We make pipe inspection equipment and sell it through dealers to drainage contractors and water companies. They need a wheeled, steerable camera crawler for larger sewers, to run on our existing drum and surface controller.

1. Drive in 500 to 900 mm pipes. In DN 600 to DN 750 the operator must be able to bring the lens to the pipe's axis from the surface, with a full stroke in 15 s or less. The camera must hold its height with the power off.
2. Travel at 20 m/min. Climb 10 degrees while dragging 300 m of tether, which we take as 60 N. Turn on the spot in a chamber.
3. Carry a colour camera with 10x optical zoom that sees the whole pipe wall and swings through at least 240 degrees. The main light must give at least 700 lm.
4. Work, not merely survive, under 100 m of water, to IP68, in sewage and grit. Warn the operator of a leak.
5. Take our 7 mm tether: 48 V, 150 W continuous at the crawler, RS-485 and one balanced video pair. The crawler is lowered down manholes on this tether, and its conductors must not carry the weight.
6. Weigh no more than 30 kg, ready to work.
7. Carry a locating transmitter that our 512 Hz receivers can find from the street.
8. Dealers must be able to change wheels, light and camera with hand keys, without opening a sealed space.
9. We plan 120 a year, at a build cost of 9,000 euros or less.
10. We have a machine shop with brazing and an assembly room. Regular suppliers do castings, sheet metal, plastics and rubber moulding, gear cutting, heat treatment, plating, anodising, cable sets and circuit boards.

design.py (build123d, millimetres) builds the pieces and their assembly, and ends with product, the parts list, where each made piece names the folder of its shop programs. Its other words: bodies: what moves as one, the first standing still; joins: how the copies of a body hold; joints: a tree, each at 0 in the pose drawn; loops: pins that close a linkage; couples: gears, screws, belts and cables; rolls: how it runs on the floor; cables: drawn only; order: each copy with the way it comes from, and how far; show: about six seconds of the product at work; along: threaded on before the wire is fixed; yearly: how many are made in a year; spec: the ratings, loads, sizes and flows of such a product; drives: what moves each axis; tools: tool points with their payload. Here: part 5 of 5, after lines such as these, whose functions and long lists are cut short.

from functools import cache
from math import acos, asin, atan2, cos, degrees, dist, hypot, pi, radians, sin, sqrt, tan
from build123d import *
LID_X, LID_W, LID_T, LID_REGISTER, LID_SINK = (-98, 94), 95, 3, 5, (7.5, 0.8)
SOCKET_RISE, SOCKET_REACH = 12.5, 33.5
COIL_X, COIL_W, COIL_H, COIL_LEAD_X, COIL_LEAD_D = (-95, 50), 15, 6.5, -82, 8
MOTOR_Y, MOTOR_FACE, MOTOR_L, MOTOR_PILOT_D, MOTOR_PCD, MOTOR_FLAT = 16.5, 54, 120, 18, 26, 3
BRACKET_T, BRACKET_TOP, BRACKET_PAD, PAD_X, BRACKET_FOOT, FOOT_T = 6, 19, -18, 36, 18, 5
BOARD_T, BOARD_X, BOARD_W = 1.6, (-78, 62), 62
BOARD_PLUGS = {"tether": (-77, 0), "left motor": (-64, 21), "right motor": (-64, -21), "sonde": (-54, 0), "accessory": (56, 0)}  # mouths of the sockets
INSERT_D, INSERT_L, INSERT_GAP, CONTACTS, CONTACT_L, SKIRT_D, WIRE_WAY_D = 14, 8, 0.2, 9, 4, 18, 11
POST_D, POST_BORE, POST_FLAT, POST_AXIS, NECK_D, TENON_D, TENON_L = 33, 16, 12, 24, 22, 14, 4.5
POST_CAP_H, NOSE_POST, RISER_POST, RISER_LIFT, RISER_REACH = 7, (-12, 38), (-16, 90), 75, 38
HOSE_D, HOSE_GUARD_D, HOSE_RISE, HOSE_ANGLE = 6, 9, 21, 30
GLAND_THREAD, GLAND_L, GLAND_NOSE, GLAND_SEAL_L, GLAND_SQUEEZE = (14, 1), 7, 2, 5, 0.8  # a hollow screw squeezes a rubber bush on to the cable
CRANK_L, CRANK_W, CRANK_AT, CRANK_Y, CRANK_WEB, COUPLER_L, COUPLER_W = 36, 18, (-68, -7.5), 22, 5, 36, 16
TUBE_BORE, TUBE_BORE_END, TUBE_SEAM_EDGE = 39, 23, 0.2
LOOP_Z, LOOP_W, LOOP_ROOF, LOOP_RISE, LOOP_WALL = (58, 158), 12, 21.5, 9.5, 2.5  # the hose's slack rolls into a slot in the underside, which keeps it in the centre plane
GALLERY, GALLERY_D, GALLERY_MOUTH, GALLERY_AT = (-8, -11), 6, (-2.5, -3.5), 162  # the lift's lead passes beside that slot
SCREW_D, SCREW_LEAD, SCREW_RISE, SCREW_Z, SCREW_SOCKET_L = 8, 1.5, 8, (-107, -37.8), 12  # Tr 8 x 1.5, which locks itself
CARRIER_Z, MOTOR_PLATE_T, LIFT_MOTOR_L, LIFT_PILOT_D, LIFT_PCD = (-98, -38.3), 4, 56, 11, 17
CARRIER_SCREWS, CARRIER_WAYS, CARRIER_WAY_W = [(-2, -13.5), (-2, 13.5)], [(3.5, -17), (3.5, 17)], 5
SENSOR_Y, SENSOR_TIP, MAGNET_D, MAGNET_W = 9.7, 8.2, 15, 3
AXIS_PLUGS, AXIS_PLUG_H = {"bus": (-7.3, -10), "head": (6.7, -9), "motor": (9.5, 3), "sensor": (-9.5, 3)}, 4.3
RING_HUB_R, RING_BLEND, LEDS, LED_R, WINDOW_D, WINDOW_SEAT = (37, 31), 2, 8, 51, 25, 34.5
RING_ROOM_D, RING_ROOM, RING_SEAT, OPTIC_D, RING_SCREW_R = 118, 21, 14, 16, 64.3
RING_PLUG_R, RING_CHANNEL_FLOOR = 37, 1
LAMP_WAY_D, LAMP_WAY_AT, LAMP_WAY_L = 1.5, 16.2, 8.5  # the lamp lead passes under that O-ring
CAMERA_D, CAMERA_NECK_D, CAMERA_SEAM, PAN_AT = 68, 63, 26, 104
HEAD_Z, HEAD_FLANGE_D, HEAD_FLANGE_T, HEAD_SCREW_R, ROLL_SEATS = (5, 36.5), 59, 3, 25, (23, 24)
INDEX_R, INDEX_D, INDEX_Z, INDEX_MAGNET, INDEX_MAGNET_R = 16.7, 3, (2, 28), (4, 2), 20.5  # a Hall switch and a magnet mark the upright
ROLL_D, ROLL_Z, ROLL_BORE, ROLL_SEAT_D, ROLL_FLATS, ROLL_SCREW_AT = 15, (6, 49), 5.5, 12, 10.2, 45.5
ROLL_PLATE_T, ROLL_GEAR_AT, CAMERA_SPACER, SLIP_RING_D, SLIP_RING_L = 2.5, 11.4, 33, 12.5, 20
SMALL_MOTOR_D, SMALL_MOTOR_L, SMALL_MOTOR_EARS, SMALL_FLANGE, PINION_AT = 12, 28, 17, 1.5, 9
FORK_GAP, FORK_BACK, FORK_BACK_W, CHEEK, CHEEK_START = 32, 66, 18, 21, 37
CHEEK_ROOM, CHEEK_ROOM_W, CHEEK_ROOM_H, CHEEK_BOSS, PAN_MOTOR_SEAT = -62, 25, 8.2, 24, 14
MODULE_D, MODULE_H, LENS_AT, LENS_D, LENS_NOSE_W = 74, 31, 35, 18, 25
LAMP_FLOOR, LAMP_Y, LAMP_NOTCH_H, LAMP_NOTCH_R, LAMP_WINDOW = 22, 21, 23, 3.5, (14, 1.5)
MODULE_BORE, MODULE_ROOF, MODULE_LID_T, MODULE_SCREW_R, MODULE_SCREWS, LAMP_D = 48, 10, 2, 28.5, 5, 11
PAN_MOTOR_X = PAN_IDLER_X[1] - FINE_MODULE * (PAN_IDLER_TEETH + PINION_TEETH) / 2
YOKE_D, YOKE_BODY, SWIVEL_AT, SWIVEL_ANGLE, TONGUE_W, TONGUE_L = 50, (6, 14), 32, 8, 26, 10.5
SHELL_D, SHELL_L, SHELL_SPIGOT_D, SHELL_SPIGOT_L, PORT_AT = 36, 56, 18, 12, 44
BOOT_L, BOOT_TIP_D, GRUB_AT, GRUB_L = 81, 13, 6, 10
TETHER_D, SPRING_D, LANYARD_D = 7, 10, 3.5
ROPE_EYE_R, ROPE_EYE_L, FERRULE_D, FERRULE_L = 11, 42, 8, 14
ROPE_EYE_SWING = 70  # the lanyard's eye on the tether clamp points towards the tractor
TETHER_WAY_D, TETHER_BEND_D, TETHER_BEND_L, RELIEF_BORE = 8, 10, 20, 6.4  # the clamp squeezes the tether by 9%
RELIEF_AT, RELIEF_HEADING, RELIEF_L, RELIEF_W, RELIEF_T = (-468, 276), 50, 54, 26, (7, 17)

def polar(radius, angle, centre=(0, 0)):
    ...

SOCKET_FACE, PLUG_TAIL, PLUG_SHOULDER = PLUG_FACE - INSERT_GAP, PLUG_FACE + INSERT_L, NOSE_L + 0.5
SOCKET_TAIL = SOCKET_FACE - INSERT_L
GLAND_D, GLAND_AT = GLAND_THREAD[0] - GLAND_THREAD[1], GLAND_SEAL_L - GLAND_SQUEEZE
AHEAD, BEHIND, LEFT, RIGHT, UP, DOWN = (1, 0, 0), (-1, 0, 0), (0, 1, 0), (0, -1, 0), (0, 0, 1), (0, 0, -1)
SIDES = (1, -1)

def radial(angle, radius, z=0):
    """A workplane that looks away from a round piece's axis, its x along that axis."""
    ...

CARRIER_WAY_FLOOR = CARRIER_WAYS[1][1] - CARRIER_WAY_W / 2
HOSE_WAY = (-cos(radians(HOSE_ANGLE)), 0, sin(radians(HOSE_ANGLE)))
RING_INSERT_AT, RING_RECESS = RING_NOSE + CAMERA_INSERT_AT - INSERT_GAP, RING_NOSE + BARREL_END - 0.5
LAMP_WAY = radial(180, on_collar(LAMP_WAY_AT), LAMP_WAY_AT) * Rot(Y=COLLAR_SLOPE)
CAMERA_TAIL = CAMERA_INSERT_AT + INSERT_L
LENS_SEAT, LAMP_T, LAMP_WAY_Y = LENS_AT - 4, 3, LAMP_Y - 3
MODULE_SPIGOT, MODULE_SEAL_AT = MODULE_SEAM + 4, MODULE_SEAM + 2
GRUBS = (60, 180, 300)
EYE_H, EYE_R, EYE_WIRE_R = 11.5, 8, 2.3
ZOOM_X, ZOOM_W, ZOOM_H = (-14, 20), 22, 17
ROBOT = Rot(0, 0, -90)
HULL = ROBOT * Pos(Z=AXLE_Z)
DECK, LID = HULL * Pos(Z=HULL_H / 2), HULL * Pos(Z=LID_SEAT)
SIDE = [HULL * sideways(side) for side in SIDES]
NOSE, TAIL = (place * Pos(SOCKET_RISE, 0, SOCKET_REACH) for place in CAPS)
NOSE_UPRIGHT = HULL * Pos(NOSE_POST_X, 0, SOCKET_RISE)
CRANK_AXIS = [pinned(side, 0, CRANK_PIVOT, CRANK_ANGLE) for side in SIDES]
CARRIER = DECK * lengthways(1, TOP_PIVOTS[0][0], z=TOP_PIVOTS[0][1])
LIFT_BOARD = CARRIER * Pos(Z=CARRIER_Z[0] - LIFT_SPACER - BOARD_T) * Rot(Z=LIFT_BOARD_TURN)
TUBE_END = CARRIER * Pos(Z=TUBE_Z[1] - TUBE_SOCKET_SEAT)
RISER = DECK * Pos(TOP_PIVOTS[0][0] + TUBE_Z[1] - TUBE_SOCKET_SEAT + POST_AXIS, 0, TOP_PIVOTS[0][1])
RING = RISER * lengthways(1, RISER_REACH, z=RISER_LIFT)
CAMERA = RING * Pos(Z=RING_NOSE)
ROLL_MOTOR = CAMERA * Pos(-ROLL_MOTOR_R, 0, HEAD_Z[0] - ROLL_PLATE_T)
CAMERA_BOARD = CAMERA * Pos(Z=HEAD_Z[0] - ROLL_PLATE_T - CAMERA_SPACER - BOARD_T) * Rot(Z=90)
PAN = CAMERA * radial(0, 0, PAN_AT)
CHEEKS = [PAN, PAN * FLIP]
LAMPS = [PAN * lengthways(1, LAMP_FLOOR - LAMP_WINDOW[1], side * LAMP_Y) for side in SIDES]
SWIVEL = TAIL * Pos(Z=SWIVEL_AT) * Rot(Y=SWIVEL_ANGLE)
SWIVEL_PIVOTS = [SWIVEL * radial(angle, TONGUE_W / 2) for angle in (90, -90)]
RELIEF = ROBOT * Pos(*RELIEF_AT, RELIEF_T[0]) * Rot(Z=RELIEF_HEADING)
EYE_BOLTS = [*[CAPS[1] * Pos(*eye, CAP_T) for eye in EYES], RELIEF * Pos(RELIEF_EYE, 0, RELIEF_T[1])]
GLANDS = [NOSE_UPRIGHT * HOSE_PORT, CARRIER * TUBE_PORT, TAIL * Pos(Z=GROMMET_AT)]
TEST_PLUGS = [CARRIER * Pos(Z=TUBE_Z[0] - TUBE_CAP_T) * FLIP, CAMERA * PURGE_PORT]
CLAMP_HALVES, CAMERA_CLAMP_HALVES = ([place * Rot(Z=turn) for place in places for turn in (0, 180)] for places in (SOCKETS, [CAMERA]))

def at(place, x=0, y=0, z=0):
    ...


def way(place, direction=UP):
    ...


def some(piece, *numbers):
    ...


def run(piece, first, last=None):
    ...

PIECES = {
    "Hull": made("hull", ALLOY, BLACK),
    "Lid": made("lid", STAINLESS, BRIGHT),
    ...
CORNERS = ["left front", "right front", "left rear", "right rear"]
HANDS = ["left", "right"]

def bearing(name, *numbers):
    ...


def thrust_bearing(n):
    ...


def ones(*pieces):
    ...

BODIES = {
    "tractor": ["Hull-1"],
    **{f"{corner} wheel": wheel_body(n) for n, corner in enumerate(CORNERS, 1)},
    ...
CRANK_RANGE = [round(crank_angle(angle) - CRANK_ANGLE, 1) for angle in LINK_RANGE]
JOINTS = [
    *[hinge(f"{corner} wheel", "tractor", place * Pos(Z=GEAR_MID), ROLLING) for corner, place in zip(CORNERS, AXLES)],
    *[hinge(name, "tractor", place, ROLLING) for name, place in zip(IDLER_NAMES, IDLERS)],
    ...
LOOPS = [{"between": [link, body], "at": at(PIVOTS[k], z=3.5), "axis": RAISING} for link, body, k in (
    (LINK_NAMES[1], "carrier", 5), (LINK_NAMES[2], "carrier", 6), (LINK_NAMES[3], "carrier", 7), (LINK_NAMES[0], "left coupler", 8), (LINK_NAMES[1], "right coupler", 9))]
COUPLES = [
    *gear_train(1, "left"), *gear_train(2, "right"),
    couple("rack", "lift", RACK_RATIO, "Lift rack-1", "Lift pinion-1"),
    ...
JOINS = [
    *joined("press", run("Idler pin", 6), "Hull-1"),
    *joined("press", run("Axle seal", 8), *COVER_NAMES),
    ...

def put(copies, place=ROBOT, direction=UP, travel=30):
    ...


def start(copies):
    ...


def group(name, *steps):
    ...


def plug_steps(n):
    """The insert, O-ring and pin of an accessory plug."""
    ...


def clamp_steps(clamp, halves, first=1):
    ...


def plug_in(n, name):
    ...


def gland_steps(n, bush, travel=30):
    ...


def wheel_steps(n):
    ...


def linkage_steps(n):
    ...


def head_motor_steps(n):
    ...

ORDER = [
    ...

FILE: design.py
    group("tether end", start("Swivel yoke-1"), *plug_steps(2), *gland_steps(3, "Tether grommet-1", 45), put("Pivot bush-13", SWIVEL_PIVOTS[0], DOWN, 12), put("Pivot bush-14", SWIVEL_PIVOTS[1], DOWN, 12), put("Back-shell-1", SWIVEL),
          *[put([f"Pivot screw-{n + 12}", f"Port screw-{n}"], place) for n, place in enumerate(SWIVEL_PIVOTS, 1)], put("Boot-1", SWIVEL),
          *[put(f"Boot grub screw-{n}", SWIVEL * radial(angle, 0)) for n, angle in enumerate(GRUBS, 1)]), *plug_in(2, "tether end"),
    group("elevator", start("Elevator tube-1"), *gland_steps(2, "Hose seal-2", 45),
          group("lift cartridge", start("Lift carrier-1"), put("Lead screw bush-1", CARRIER, DOWN),
                group("rack", start("Lift rack-1"), put(ones("Lead screw", "Lead nut"), CARRIER, UP, 80), put(run("Lead nut screw", 2), CARRIER), put(thrust_bearing(1), CARRIER, DOWN)),
                put("@rack", CARRIER, UP, 80), put(thrust_bearing(2), CARRIER, DOWN), put("Thrust nut-1", CARRIER, DOWN),
                group("lift motor", start(ones("Lift gearmotor", "Lift gearmotor shaft")), put("Lift motor plate-1", CARRIER, DOWN), put(run("Lift motor screw", 3), CARRIER, DOWN)),
                put("@lift motor", CARRIER), put(run("Motor plate screw", 2), CARRIER),
                group("lift pinion", start("Lift pinion-1"), put("Encoder magnet-1", CRANK_AXIS[1])), put("@lift pinion", ROBOT, DOWN),
                put(["Lift encoder-1", *run("Lift board spacer", 2)], CARRIER, DOWN), put("Axis board-1", CARRIER, DOWN), put(run("Axis board screw", 2), CARRIER, DOWN)),
          put("@lift cartridge", CARRIER, DOWN, 160),
          put("Crank shaft-1", SIDE[1], UP, 60),
          *[step for n, place in enumerate(SIDE, 1) for step in (put(f"Crank bush-{n}", place), put(f"Shaft O-ring-{n}", place))],
          group("tube cap", start("Tube cap-1"), put("Tube cap O-ring-1", CARRIER)), put("@tube cap", CARRIER, DOWN), put("Test plug-1", CARRIER, DOWN),
          group("tube socket", start("Tube socket-1"), put("Tube socket O-ring-1", CARRIER, DOWN), put("Contact socket-3", CARRIER)), put("@tube socket", CARRIER), put(run("Tube socket screw", 4), CARRIER),
          *linkage_steps(1), *linkage_steps(2), put("Elevator base-1", ROBOT, DOWN, 40), *[put(some("Pivot screw", n, n + 2), place) for n, place in enumerate(SIDE, 1)]),
    put("@elevator", travel=40), put(run("Base screw", 4) + run("Boss screw", 2), travel=35),
    group("riser", start("Riser post-1"), put("Plug stub-2", TUBE_END, DOWN), put("Socket stub-1", RING), put("Post cap-2"), put("Contact socket-4", RING), *plug_steps(3)), *plug_in(3, "riser"),
    group("ring light", start("Ring back-1"), *plug_steps(4), put("Contact socket-5", RING), group("ring board", start("Ring LED board-1"), put("Ring humidity sensor-1", RING)), put("@ring board", RING), put(run("Ring board screw", 4), RING),
          group("ring front", start("Ring body-1"), put(run("LED optic", LEDS), RING), put(run("Ring window", LEDS), RING), put(ones("Ring O-ring", "Collar O-ring"), RING, DOWN)), put("@ring front", RING),
          put(run("Ring screw", LEDS), RING, DOWN)), *plug_in(4, "ring light"),
    group("camera", start("Camera housing-1"), put("Barrel O-ring-1", CAMERA, DOWN, 55), put(["Contact plug-5", "Clocking pin-5"], CAMERA, DOWN),
          group("rotate drive", start("Bearing head-1"), put(bearing("Rotate", 2), CAMERA), put("Rotate shaft-1", CAMERA, UP, 40), put("Seal backing ring-1", CAMERA), put("Rotate seal-1", CAMERA), put("Rotate shaft O-ring-1", CAMERA),
                put(bearing("Rotate", 1), CAMERA, DOWN), put("Rotate gear-1", CAMERA, DOWN), put("Rotate nut-1", CAMERA, DOWN), put("Head O-ring-1", CAMERA, DOWN),
                group("rotate motor", start("Rotate motor plate-1"), put(ones("Head gearmotor", "Head gearmotor shaft"), CAMERA, DOWN), put(run("Rotate motor screw", 2), CAMERA, DOWN), *head_motor_steps(1),
                      put(ones("Slip ring", "Slip ring rotor"), CAMERA, DOWN)), put("@rotate motor", CAMERA, DOWN), put("Index switch-1", CAMERA, DOWN),
                put(run("Camera board spacer", 2), CAMERA, DOWN), put("Axis board-2", CAMERA, DOWN), put(run("Axis board screw", 3, 4), CAMERA, DOWN)),
          put("@rotate drive", CAMERA, UP, 70), put(run("Head screw", 4), CAMERA),
          group("fork", start("Camera fork-1"), put("Index magnet-1", CAMERA, DOWN), put(run("Pan idler pin", 2))), put("@fork", CAMERA), put("Fork set screw-1"),
          group("camera module", start("Module shell-1"), put("Lens window-1", PAN, AHEAD),
                *[put(f"{piece}-{n}", place) for n, place in enumerate(LAMPS, 1) for piece in ("Head lamp", "Lamp window")],
                put(run("Lamp bezel", 2), PAN, AHEAD), put(run("Bezel screw", 4), PAN, AHEAD),
                put("Zoom camera block-1", PAN, DOWN), put(run("Zoom block screw", 2), PAN, DOWN),
                group("module lid", start("Module lid-1"), put("Module O-ring-1", PAN)), put("@module lid", PAN, DOWN), put(run("Module screw", MODULE_SCREWS), PAN, DOWN)),
          put("@camera module", CAMERA, UP, 75), put("Pan stop pin-1"),
          *[put(copies, CHEEKS[n - 1]) for n, pivot in ((2, "Pan pivot-1"), (1, "Pan gear-1")) for copies in (f"Shaft O-ring-{n + 2}", bearing("Small", n), pivot)],
          group("pan motor", start(["Head gearmotor-2", "Head gearmotor shaft-2"]), *head_motor_steps(2)), put("@pan motor", travel=50), put(run("Pan motor screw", 2)), put("Pan idler-1"), put("Pan idler-2"),
          *[step for n, place in enumerate(CHEEKS, 1) for step in (put(f"Cheek O-ring-{n}", place), put(f"Cheek cover-{n}", place), put(run("Cheek screw", 5 * n - 4, 5 * n), place))],
          put("Test plug-2", TEST_PLUGS[1])),
    put("@camera", CAMERA, UP, 60), *clamp_steps("Camera clamp", CAMERA_CLAMP_HALVES),
    *[step for n in (1, 2, 3, 4) for step in wheel_steps(n)],
    group("tether clamp", start("Tether clamp base-1"), put("Tether clamp top-1"), put(run("Tether clamp screw", 4), ROBOT, DOWN), put("Eye bolt-3")), put("@tether clamp"),
]


def leg(body, place, *stations):
    """Points of a cable on one body, each (point, heading) in the frame of place."""
    return [[body, at(place, *point), way(place, Vector(heading).normalized())] for point, heading in stations]


def cable(diameter, finish, *legs):
    return {"d": diameter, "finish": finish, "through": [station for part in legs for station in part]}


def tractor_plug(name, heading):
    x, y = BOARD_PLUGS[name]
    return leg("tractor", HULL, ((x + PLUG_IN * (1 if x < 0 else -1), y, BOARD_WIRE_Z), heading))


def axis_plug(board, name, heading):
    return leg("carrier", board, ((*AXIS_PLUGS[name], BOARD_T + AXIS_PLUG_H), heading))


def hose_run():
    """The 270 mm of the hose that lie between nose post and tube. As the lift folds, its bend of 21 radius or more rolls back along the tube's slot, 58 clear of the tyres."""
    return [*leg("tractor", GLANDS[0], ((0, 0, GLAND_AT + GLAND_L), UP)),
            *leg("carrier", CARRIER, ((-26, 0, 126), (1, 0, -0.05)), ((0, 0, 136), (0.7, 0, 0.7)), ((LOOP_RISE, 0, LOOP_Z[1] - 2), UP))]


def hose():
    """A water-blocked, highly flexible cable, from gland to gland."""
    return [*leg("tractor", GLANDS[0], ((0, 0, -2), UP)), *hose_run(), *leg("carrier", GLANDS[1], ((0, 0, GLAND_SEAL_L), UP))]


def motor_lead(side, hand):
    tail, y = MOTOR_FACE - MOTOR_L, side * (MOTOR_Y + 8)
    return cable(3, SLEEVE, tractor_plug(f"{hand} motor", BEHIND),
                 leg("tractor", HULL, ((BOARD_X[0], y, BOARD_WIRE_Z), BEHIND), ((BOARD_X[0] - BOARD_WIRE_Z / 2, y, BOARD_WIRE_Z / 2), DOWN), ((BOARD_X[0], y, 0), AHEAD), ((tail, y, 0), AHEAD)))


def rotor_lead(y):
    """From the slip ring along the hollow shaft and down into the lower cheek."""
    return leg("fork", CAMERA, ((0, y, HEAD_Z[0] + 7), UP), ((0, y, ROLL_SCREW_AT - 4.5), UP), ((-4.5, y, ROLL_SCREW_AT), BEHIND), ((-CHEEK - 1, y, ROLL_SCREW_AT), BEHIND))


def rope_eye(place, side):
    """Half of an eye in the lanyard, from where it bears on an eye bolt, along z to the far end of its ferrule."""
    y = side * LANYARD_D / 2
    return leg("tractor", place, ((0, 0, 0), (0, side, 0)), ((0, side * ROPE_EYE_R, ROPE_EYE_R), UP), ((0, y, ROPE_EYE_L), UP), ((0, y, ROPE_EYE_L + FERRULE_L), UP))


def backward(stations):
    return [[body, point, [-v for v in heading]] for body, point, heading in reversed(stations)]


def lanyard(eye, side, *stations):
    """One leg of a coated steel rope, 495 from its eye on the tractor to the middle of the eye on the tether clamp. The two legs share the pull and leave the tether slack."""
    return cable(LANYARD_D, "#d8d6cc plastic", backward(rope_eye(eye, -side)), rope_eye(eye, side)[1:], leg("tractor", ROBOT, *stations), backward(rope_eye(ROPE_EYES[2], side)))


def ferrule(eye):
    return cable(FERRULE_D, "aluminium", leg("tractor", eye, ((0, 0, ROPE_EYE_L), UP), ((0, 0, ROPE_EYE_L + FERRULE_L), UP)))


ROPE_EYES = [place * Pos(Z=EYE_H) * turn * Pos(Z=EYE_R) * Rot(X=swing) * Pos(Z=-EYE_WIRE_R - LANYARD_D / 2)
             for place, turn, swing in zip(EYE_BOLTS, (Pos(), Pos(), Rot(Y=-90)), (0, 0, ROPE_EYE_SWING))]
SLEEVE, GUARD, PLUG_IN = "grey plastic", "#cfcdc4 plastic", 4
BOARD_WIRE_Z, CHEEK_WIRE = BRACKET_TOP + BOARD_T + 2.4, CHEEK + CHEEK_ROOM_H - 0.9
TETHER_BOW = [*leg("tether end", SWIVEL, ((0, 0, SHELL_L + BOOT_L - 20), UP), ((0, 0, SHELL_L + BOOT_L), UP)),
              *leg("tractor", ROBOT, ((-425, 40, 108), (-0.76, 0.58, -0.3)), ((-500, 126, 60), (-0.4, 0.8, -0.45)), ((-517, 184, 28), (-0.05, 0.88, -0.46))),
              *leg("tractor", RELIEF, ((-RELIEF_L / 2 - 12, 0, 0), AHEAD), ((-RELIEF_L / 2, 0, 0), AHEAD))]

# Rails
#   48 V 3.1 A   surface controller -> tether (sockets) -> rear cap (pins) -> tractor board J1, fuse F1 5 A. The controller's stop button cuts this rail, and so every drive.
#   15 V 0.2 A   the tractor's own step-down converter -> gate drivers, sonde driver and the board's regulators, so it drives home with a short outside.
#   15 V 2.3 A   a second converter, with a 3 A circuit breaker and a 3.5 A fuse -> J5 -> accessory bus (15 V twice, 0 V twice, RS-485 A and B, video and its own return, lamp dimming).
#                Each branch has a fuse below the rating of its contacts: 1.5 A on an axis board, 0.8 A ahead of the slip ring, 1 A on the ring board.
#   3.3 V        a regulator on each board, for its controller, line driver and encoders; 5 V on the tractor board for the video driver.
# Loads
#   left and right drive motor, 1.3 A, 2 A peak, with encoders   bridges on the tractor board, J2 and J3       motor leads
#   sonde coil, 0.1 A                                            bridge on the tractor board, J4               sonde lead
#   tilt sensor, pressure sensor (leak warning)                  on the tractor board
#   pressure and humidity in tube and camera (leak warning)      on each axis board
#   humidity in the ring (leak warning)                          sensor and controller on the ring board       the ring light's leads, with RS-485 A and B
#   video, balanced, on a pair of its own                        driver on the tractor board, J1               supply lead, tether
#   lift motor, 0.6 A, limited to 0.9 A, with encoder;
#     lift angle encoder                                         bridge and inputs on axis board 1             hose, head bus, lift bus, lift motor lead, encoder lead
#   ring light, 0.6 A: two strings of four LEDs at 333 mA        constant-current drivers on the ring board    hose, head bus, riser lead, lamp lead
#   rotate motor, 0.1 A, with encoder; index switch              bridge A and inputs on axis board 2           camera lead, rotate motor lead, index lead
#   pan motor, 0.1 A, with encoder                               bridge B on axis board 2                      slip ring, pan motor lead
#   zoom block and its two lamps, 0.55 A                         15 V, video and RS-485 from axis board 2      slip ring, module lead, lamp leads
# A lead whose plug is wider than its way goes through with its crimped contacts bare, and these are then clicked into the plug.
# No brakes: the lead screw holds the elevator, the 1000:1 gearheads hold the camera, and on a slope the drive motors hold the wheels under power.
CABLES = [
    cable(TETHER_D, "#3a3a3a rubber", leg("tractor", TAIL, ((0, 0, PLUG_TAIL), UP), ((0, 0, YOKE_BODY[1]), UP)), leg("tether end", SWIVEL, ((0, 0, TETHER_BEND_L), UP)), TETHER_BOW,
          leg("tractor", RELIEF, ((RELIEF_L / 2, 0, 0), AHEAD)),
          leg("tractor", ROBOT, ((-410, 382, TETHER_D / 2), (0.35, 0.94, 0)), ((-370, 472, TETHER_D / 2), (0.58, 0.82, 0)), ((-301, 536, TETHER_D / 2), (0.83, 0.56, 0)), ((-180, 601, TETHER_D / 2), (0.9, 0.43, 0)))),  # tether
    cable(SPRING_D, GUARD, TETHER_BOW),
    lanyard(ROPE_EYES[0], -1, ((-284, -7, 66), (-0.95, 0.33, -0.04)), ((-404, 84, 64), (-0.57, 0.82, -0.03))),
    lanyard(ROPE_EYES[1], 1, ((-317, 52, 107), (-1, 0.11, 0.16)), ((-430, 107, 69), (-0.45, 0.74, -0.49))),
    *[ferrule(eye) for eye in ROPE_EYES],
    cable(3.5, SLEEVE, leg("tractor", TAIL, ((0, 0, SOCKET_TAIL), DOWN), ((0, 0, -SOCKET_REACH - 10), DOWN)), tractor_plug("tether", AHEAD)),  # supply lead
    *[motor_lead(side, hand) for side, hand in zip(SIDES, HANDS)],
    cable(1.4, SLEEVE, leg("tractor", LID, ((COIL_LEAD_X, 0, -LID_REGISTER), DOWN), ((COIL_LEAD_X + 4, 2, -LID_REGISTER - 4.5), (0.9, 0.45, 0))),
          leg("tractor", HULL, ((-52, 25, 30.5), AHEAD), ((-43, 16, 30.5), RIGHT), ((-54, 9, 30), BEHIND), ((-62.5, 4.5, 26), (0, -0.85, -0.5))),
          tractor_plug("sonde", AHEAD)),  # sonde lead, long enough to plug in with the lid held open
    cable(3, SLEEVE, tractor_plug("accessory", AHEAD), leg("tractor", NOSE, ((0, 0, -SOCKET_REACH - 10), UP), ((0, 0, SOCKET_TAIL), UP))),  # accessory lead
    cable(HOSE_D, SLEEVE, hose()),  # hose
    cable(HOSE_GUARD_D, GUARD, hose_run()),
    cable(1.8, SLEEVE, leg("carrier", TUBE_END, ((-2, -2.8, SOCKET_TAIL), DOWN)),
          leg("carrier", CARRIER, ((*GALLERY, GALLERY_AT - 2), DOWN), ((*GALLERY, TUBE_BORE_END - 6), DOWN), ((-4.5, -13, -8), (0.3, -0.2, -1)),
              ((*CARRIER_WAYS[0], CARRIER_Z[1] + 6), DOWN), ((CARRIER_WAYS[0][0], -CARRIER_WAY_FLOOR - 1.4, CARRIER_Z[0]), DOWN)), axis_plug(LIFT_BOARD, "bus", DOWN)),  # lift bus
    cable(2.4, SLEEVE, leg("tractor", NOSE_UPRIGHT, ((PLUG_TAIL - POST_AXIS, 0, 0), AHEAD), ((-4.5, 0, 0), AHEAD), ((5.5, 0, 10.5), UP), ((1.9, 0, 17.7), HOSE_WAY)), hose()[1:],
          leg("carrier", TUBE_END, ((4, 0, SOCKET_TAIL), (-0.5, 0, 1)))),  # head bus: the cores of the hose, from insert to insert
    cable(1.8, SLEEVE, axis_plug(LIFT_BOARD, "motor", UP),
          leg("carrier", CARRIER, ((CARRIER_WAYS[1][0], CARRIER_WAY_FLOOR + 1.1, CARRIER_Z[0]), UP), ((*CARRIER_WAYS[1], 6), UP),
              ((SCREW_RISE - 3, 8.5, CARRIER_Z[1] + MOTOR_PLATE_T + LIFT_MOTOR_L - 2.5), (0.3, -0.8, 0.6)))),  # lift motor lead
    cable(1, SLEEVE, axis_plug(LIFT_BOARD, "sensor", UP), leg("carrier", CARRIER, ((CRANK_AT[1], SENSOR_Y, CARRIER_Z[0]), UP))),  # encoder lead
    cable(3, SLEEVE, leg("carrier", TUBE_END, ((0, 0, PLUG_TAIL), UP)),
          leg("carrier", RISER, ((-7.5, 0, 0), AHEAD), ((3, 0, 10.5), UP), ((-3, 0, RISER_LIFT - 10.5), UP), ((7.5, 0, RISER_LIFT), AHEAD)), leg("carrier", RING, ((0, 0, SOCKET_TAIL), UP))),  # riser lead
    cable(2.4, SLEEVE, leg("carrier", RING, ((1.5, 0, PLUG_TAIL), UP), ((1.5, 0, RING_INSERT_AT - INSERT_L), UP))),  # link through the ring
    cable(1.2, SLEEVE, leg("carrier", RING, ((-1, 0, PLUG_TAIL), UP), ((-1, 0, -2.5), UP), ((-5.5, 0, 1.9), BEHIND), ((-10, 0, 6.2), UP), ((-10, 0, 8.5), UP), ((-14, 0, RING_SEAT - 1.5), BEHIND),
                           ((-20.5, 0, RING_SEAT - 2.25), BEHIND)), leg("carrier", RING * LAMP_WAY, ((0, 0, 1 - LAMP_WAY_L), UP), ((0, 0, 0), UP)),
          leg("carrier", RING, ((-RING_PLUG_R, 0, RING_SEAT + BOARD_T + 1.5), BEHIND))),  # lamp lead
    cable(1.8, SLEEVE, leg("carrier", CAMERA, ((0, 0, CAMERA_TAIL), UP), ((0, 0, -28), UP), ((1, 5.7, -22.3), (0.2, 1, 0)), ((2, 11.4, -16.6), UP), ((2, 11.4, -7), UP), ((7.3, 9.3, -1.3), (0.8, -0.6, 0)),
                           ((11.5, -1, -1.3), RIGHT), ((10, -7, -7.3), DOWN)), axis_plug(CAMERA_BOARD, "bus", DOWN)),  # camera lead, long enough to plug in before the drive goes into the housing
    cable(1, SLEEVE, leg("carrier", CAMERA, ((INDEX_R, 0, INDEX_Z[0]), DOWN), ((13, -10, -13), (-0.5, -0.5, -0.7)), ((2, -11, -18), (-1, 0.1, -0.3))), axis_plug(CAMERA_BOARD, "sensor", DOWN)),  # index lead
    cable(1.2, SLEEVE, axis_plug(CAMERA_BOARD, "motor", UP), leg("carrier", ROLL_MOTOR, ((*polar(SMALL_MOTOR_D / 2, 36), 8 - SMALL_MOTOR_L), (*polar(-1, 36), 0)))),  # rotate motor lead
    cable(1.5, SLEEVE, axis_plug(CAMERA_BOARD, "head", UP), leg("carrier", CAMERA, ((3.5, 2.5, HEAD_Z[0] - SLIP_RING_L), UP))),  # slip ring lead
    cable(1.2, SLEEVE, rotor_lead(0.8), leg("fork", PAN, (((PAN_MOTOR_X + ROLL_SCREW_AT - PAN_AT) / 2, -0.8, 0.1 - CHEEK_WIRE), AHEAD), ((PAN_MOTOR_X, 0, -CHEEK - 1), UP),
                                            ((PAN_MOTOR_X, 0, PAN_MOTOR_SEAT + SMALL_FLANGE - SMALL_MOTOR_L), UP))),  # pan motor lead
    cable(1.2, SLEEVE, rotor_lead(-0.8), leg("fork", PAN, ((ROLL_SCREW_AT - PAN_AT + 6, 3, -CHEEK_WIRE), (1, 0.2, 0)), ((-3.8, 0, -CHEEK_WIRE), AHEAD), ((0, 0, 3.8 - CHEEK_WIRE), UP)),
          leg("camera module", PAN, ((0, 0, MODULE_SPIGOT - 2.5), UP), ((-3.8, 0, MODULE_SPIGOT + 1.3), BEHIND), ((ZOOM_X[0], 0, MODULE_SPIGOT + 1.3), BEHIND), ((ZOOM_X[0] - 6.5, 0, -1.7), UP),
              ((ZOOM_X[0], 0, 4.8), AHEAD))),  # module lead, which twists in the hollow pivot and in its loop
    *[cable(0.8, SLEEVE, leg("camera module", PAN, ((4, side * ZOOM_W / 2, 0), (0, side, 0)), ((11, side * LAMP_WAY_Y, 0), AHEAD),
                                 ((LAMP_FLOOR - LAMP_WINDOW[1] - LAMP_T, side * LAMP_WAY_Y, 0), AHEAD))) for side in SIDES],  # lamp leads
]

product = {
    "name": "Drain inspection camera crawler robot",
    "yearly": 120,
    "pieces": PIECES,
    "bodies": BODIES,
    "joins": JOINS,
    "joints": JOINTS,
    "loops": LOOPS,
    "couples": COUPLES,
    "rolls": {"along": way(ROBOT, AHEAD), "wheels": [[f"{corner} wheel", f"Tyre-{2 * n}"] for n, corner in enumerate(CORNERS, 1)]},
    "drives": [
        *[{"joint": f"{hand} front wheel", "by": [f"Drive gearmotor-{n}", f"Drive gearmotor shaft-{n}"], "rated": 7.8, "peak": 12, "speed": 244} for n, hand in enumerate(HANDS, 1)],
        {"joint": "lift", "by": ones("Lift gearmotor", "Lift gearmotor shaft"), "rated": 8, "peak": 11, "speed": 12},
        *[{"joint": joint, "by": [f"Head gearmotor-{n}", f"Head gearmotor shaft-{n}"], "rated": 0.6, "peak": 0.8, "speed": 36} for n, joint in enumerate(("camera rotate", "camera pan"), 1)],
    ],
    "tools": [{"on": "Lens window-1", "at": at(PAN, LENS_AT - 1), "payload_kg": 0}],
    "cables": CABLES,
    "order": ORDER,
    "show": [
        {"light": True, "seconds": 0.4},
        {"move": {"roll": 350}, "seconds": 1.5},
        {"move": {"lift": CRANK_RANGE[0]}, "seconds": 1.4},
        {"move": {"lift": CRANK_RANGE[1], "camera pan": 90}, "seconds": 1.4},
        {"move": {"camera rotate": 360}, "seconds": 2},
        {"move": {"lift": 0, "camera pan": 0, "roll": 0}, "seconds": 1.5},
    ],
    "spec": {"grams": 30000, "volts": 48, "watts": 150, "ip": 68, "depth_m": 100, "use": "outdoor, wet"},
}
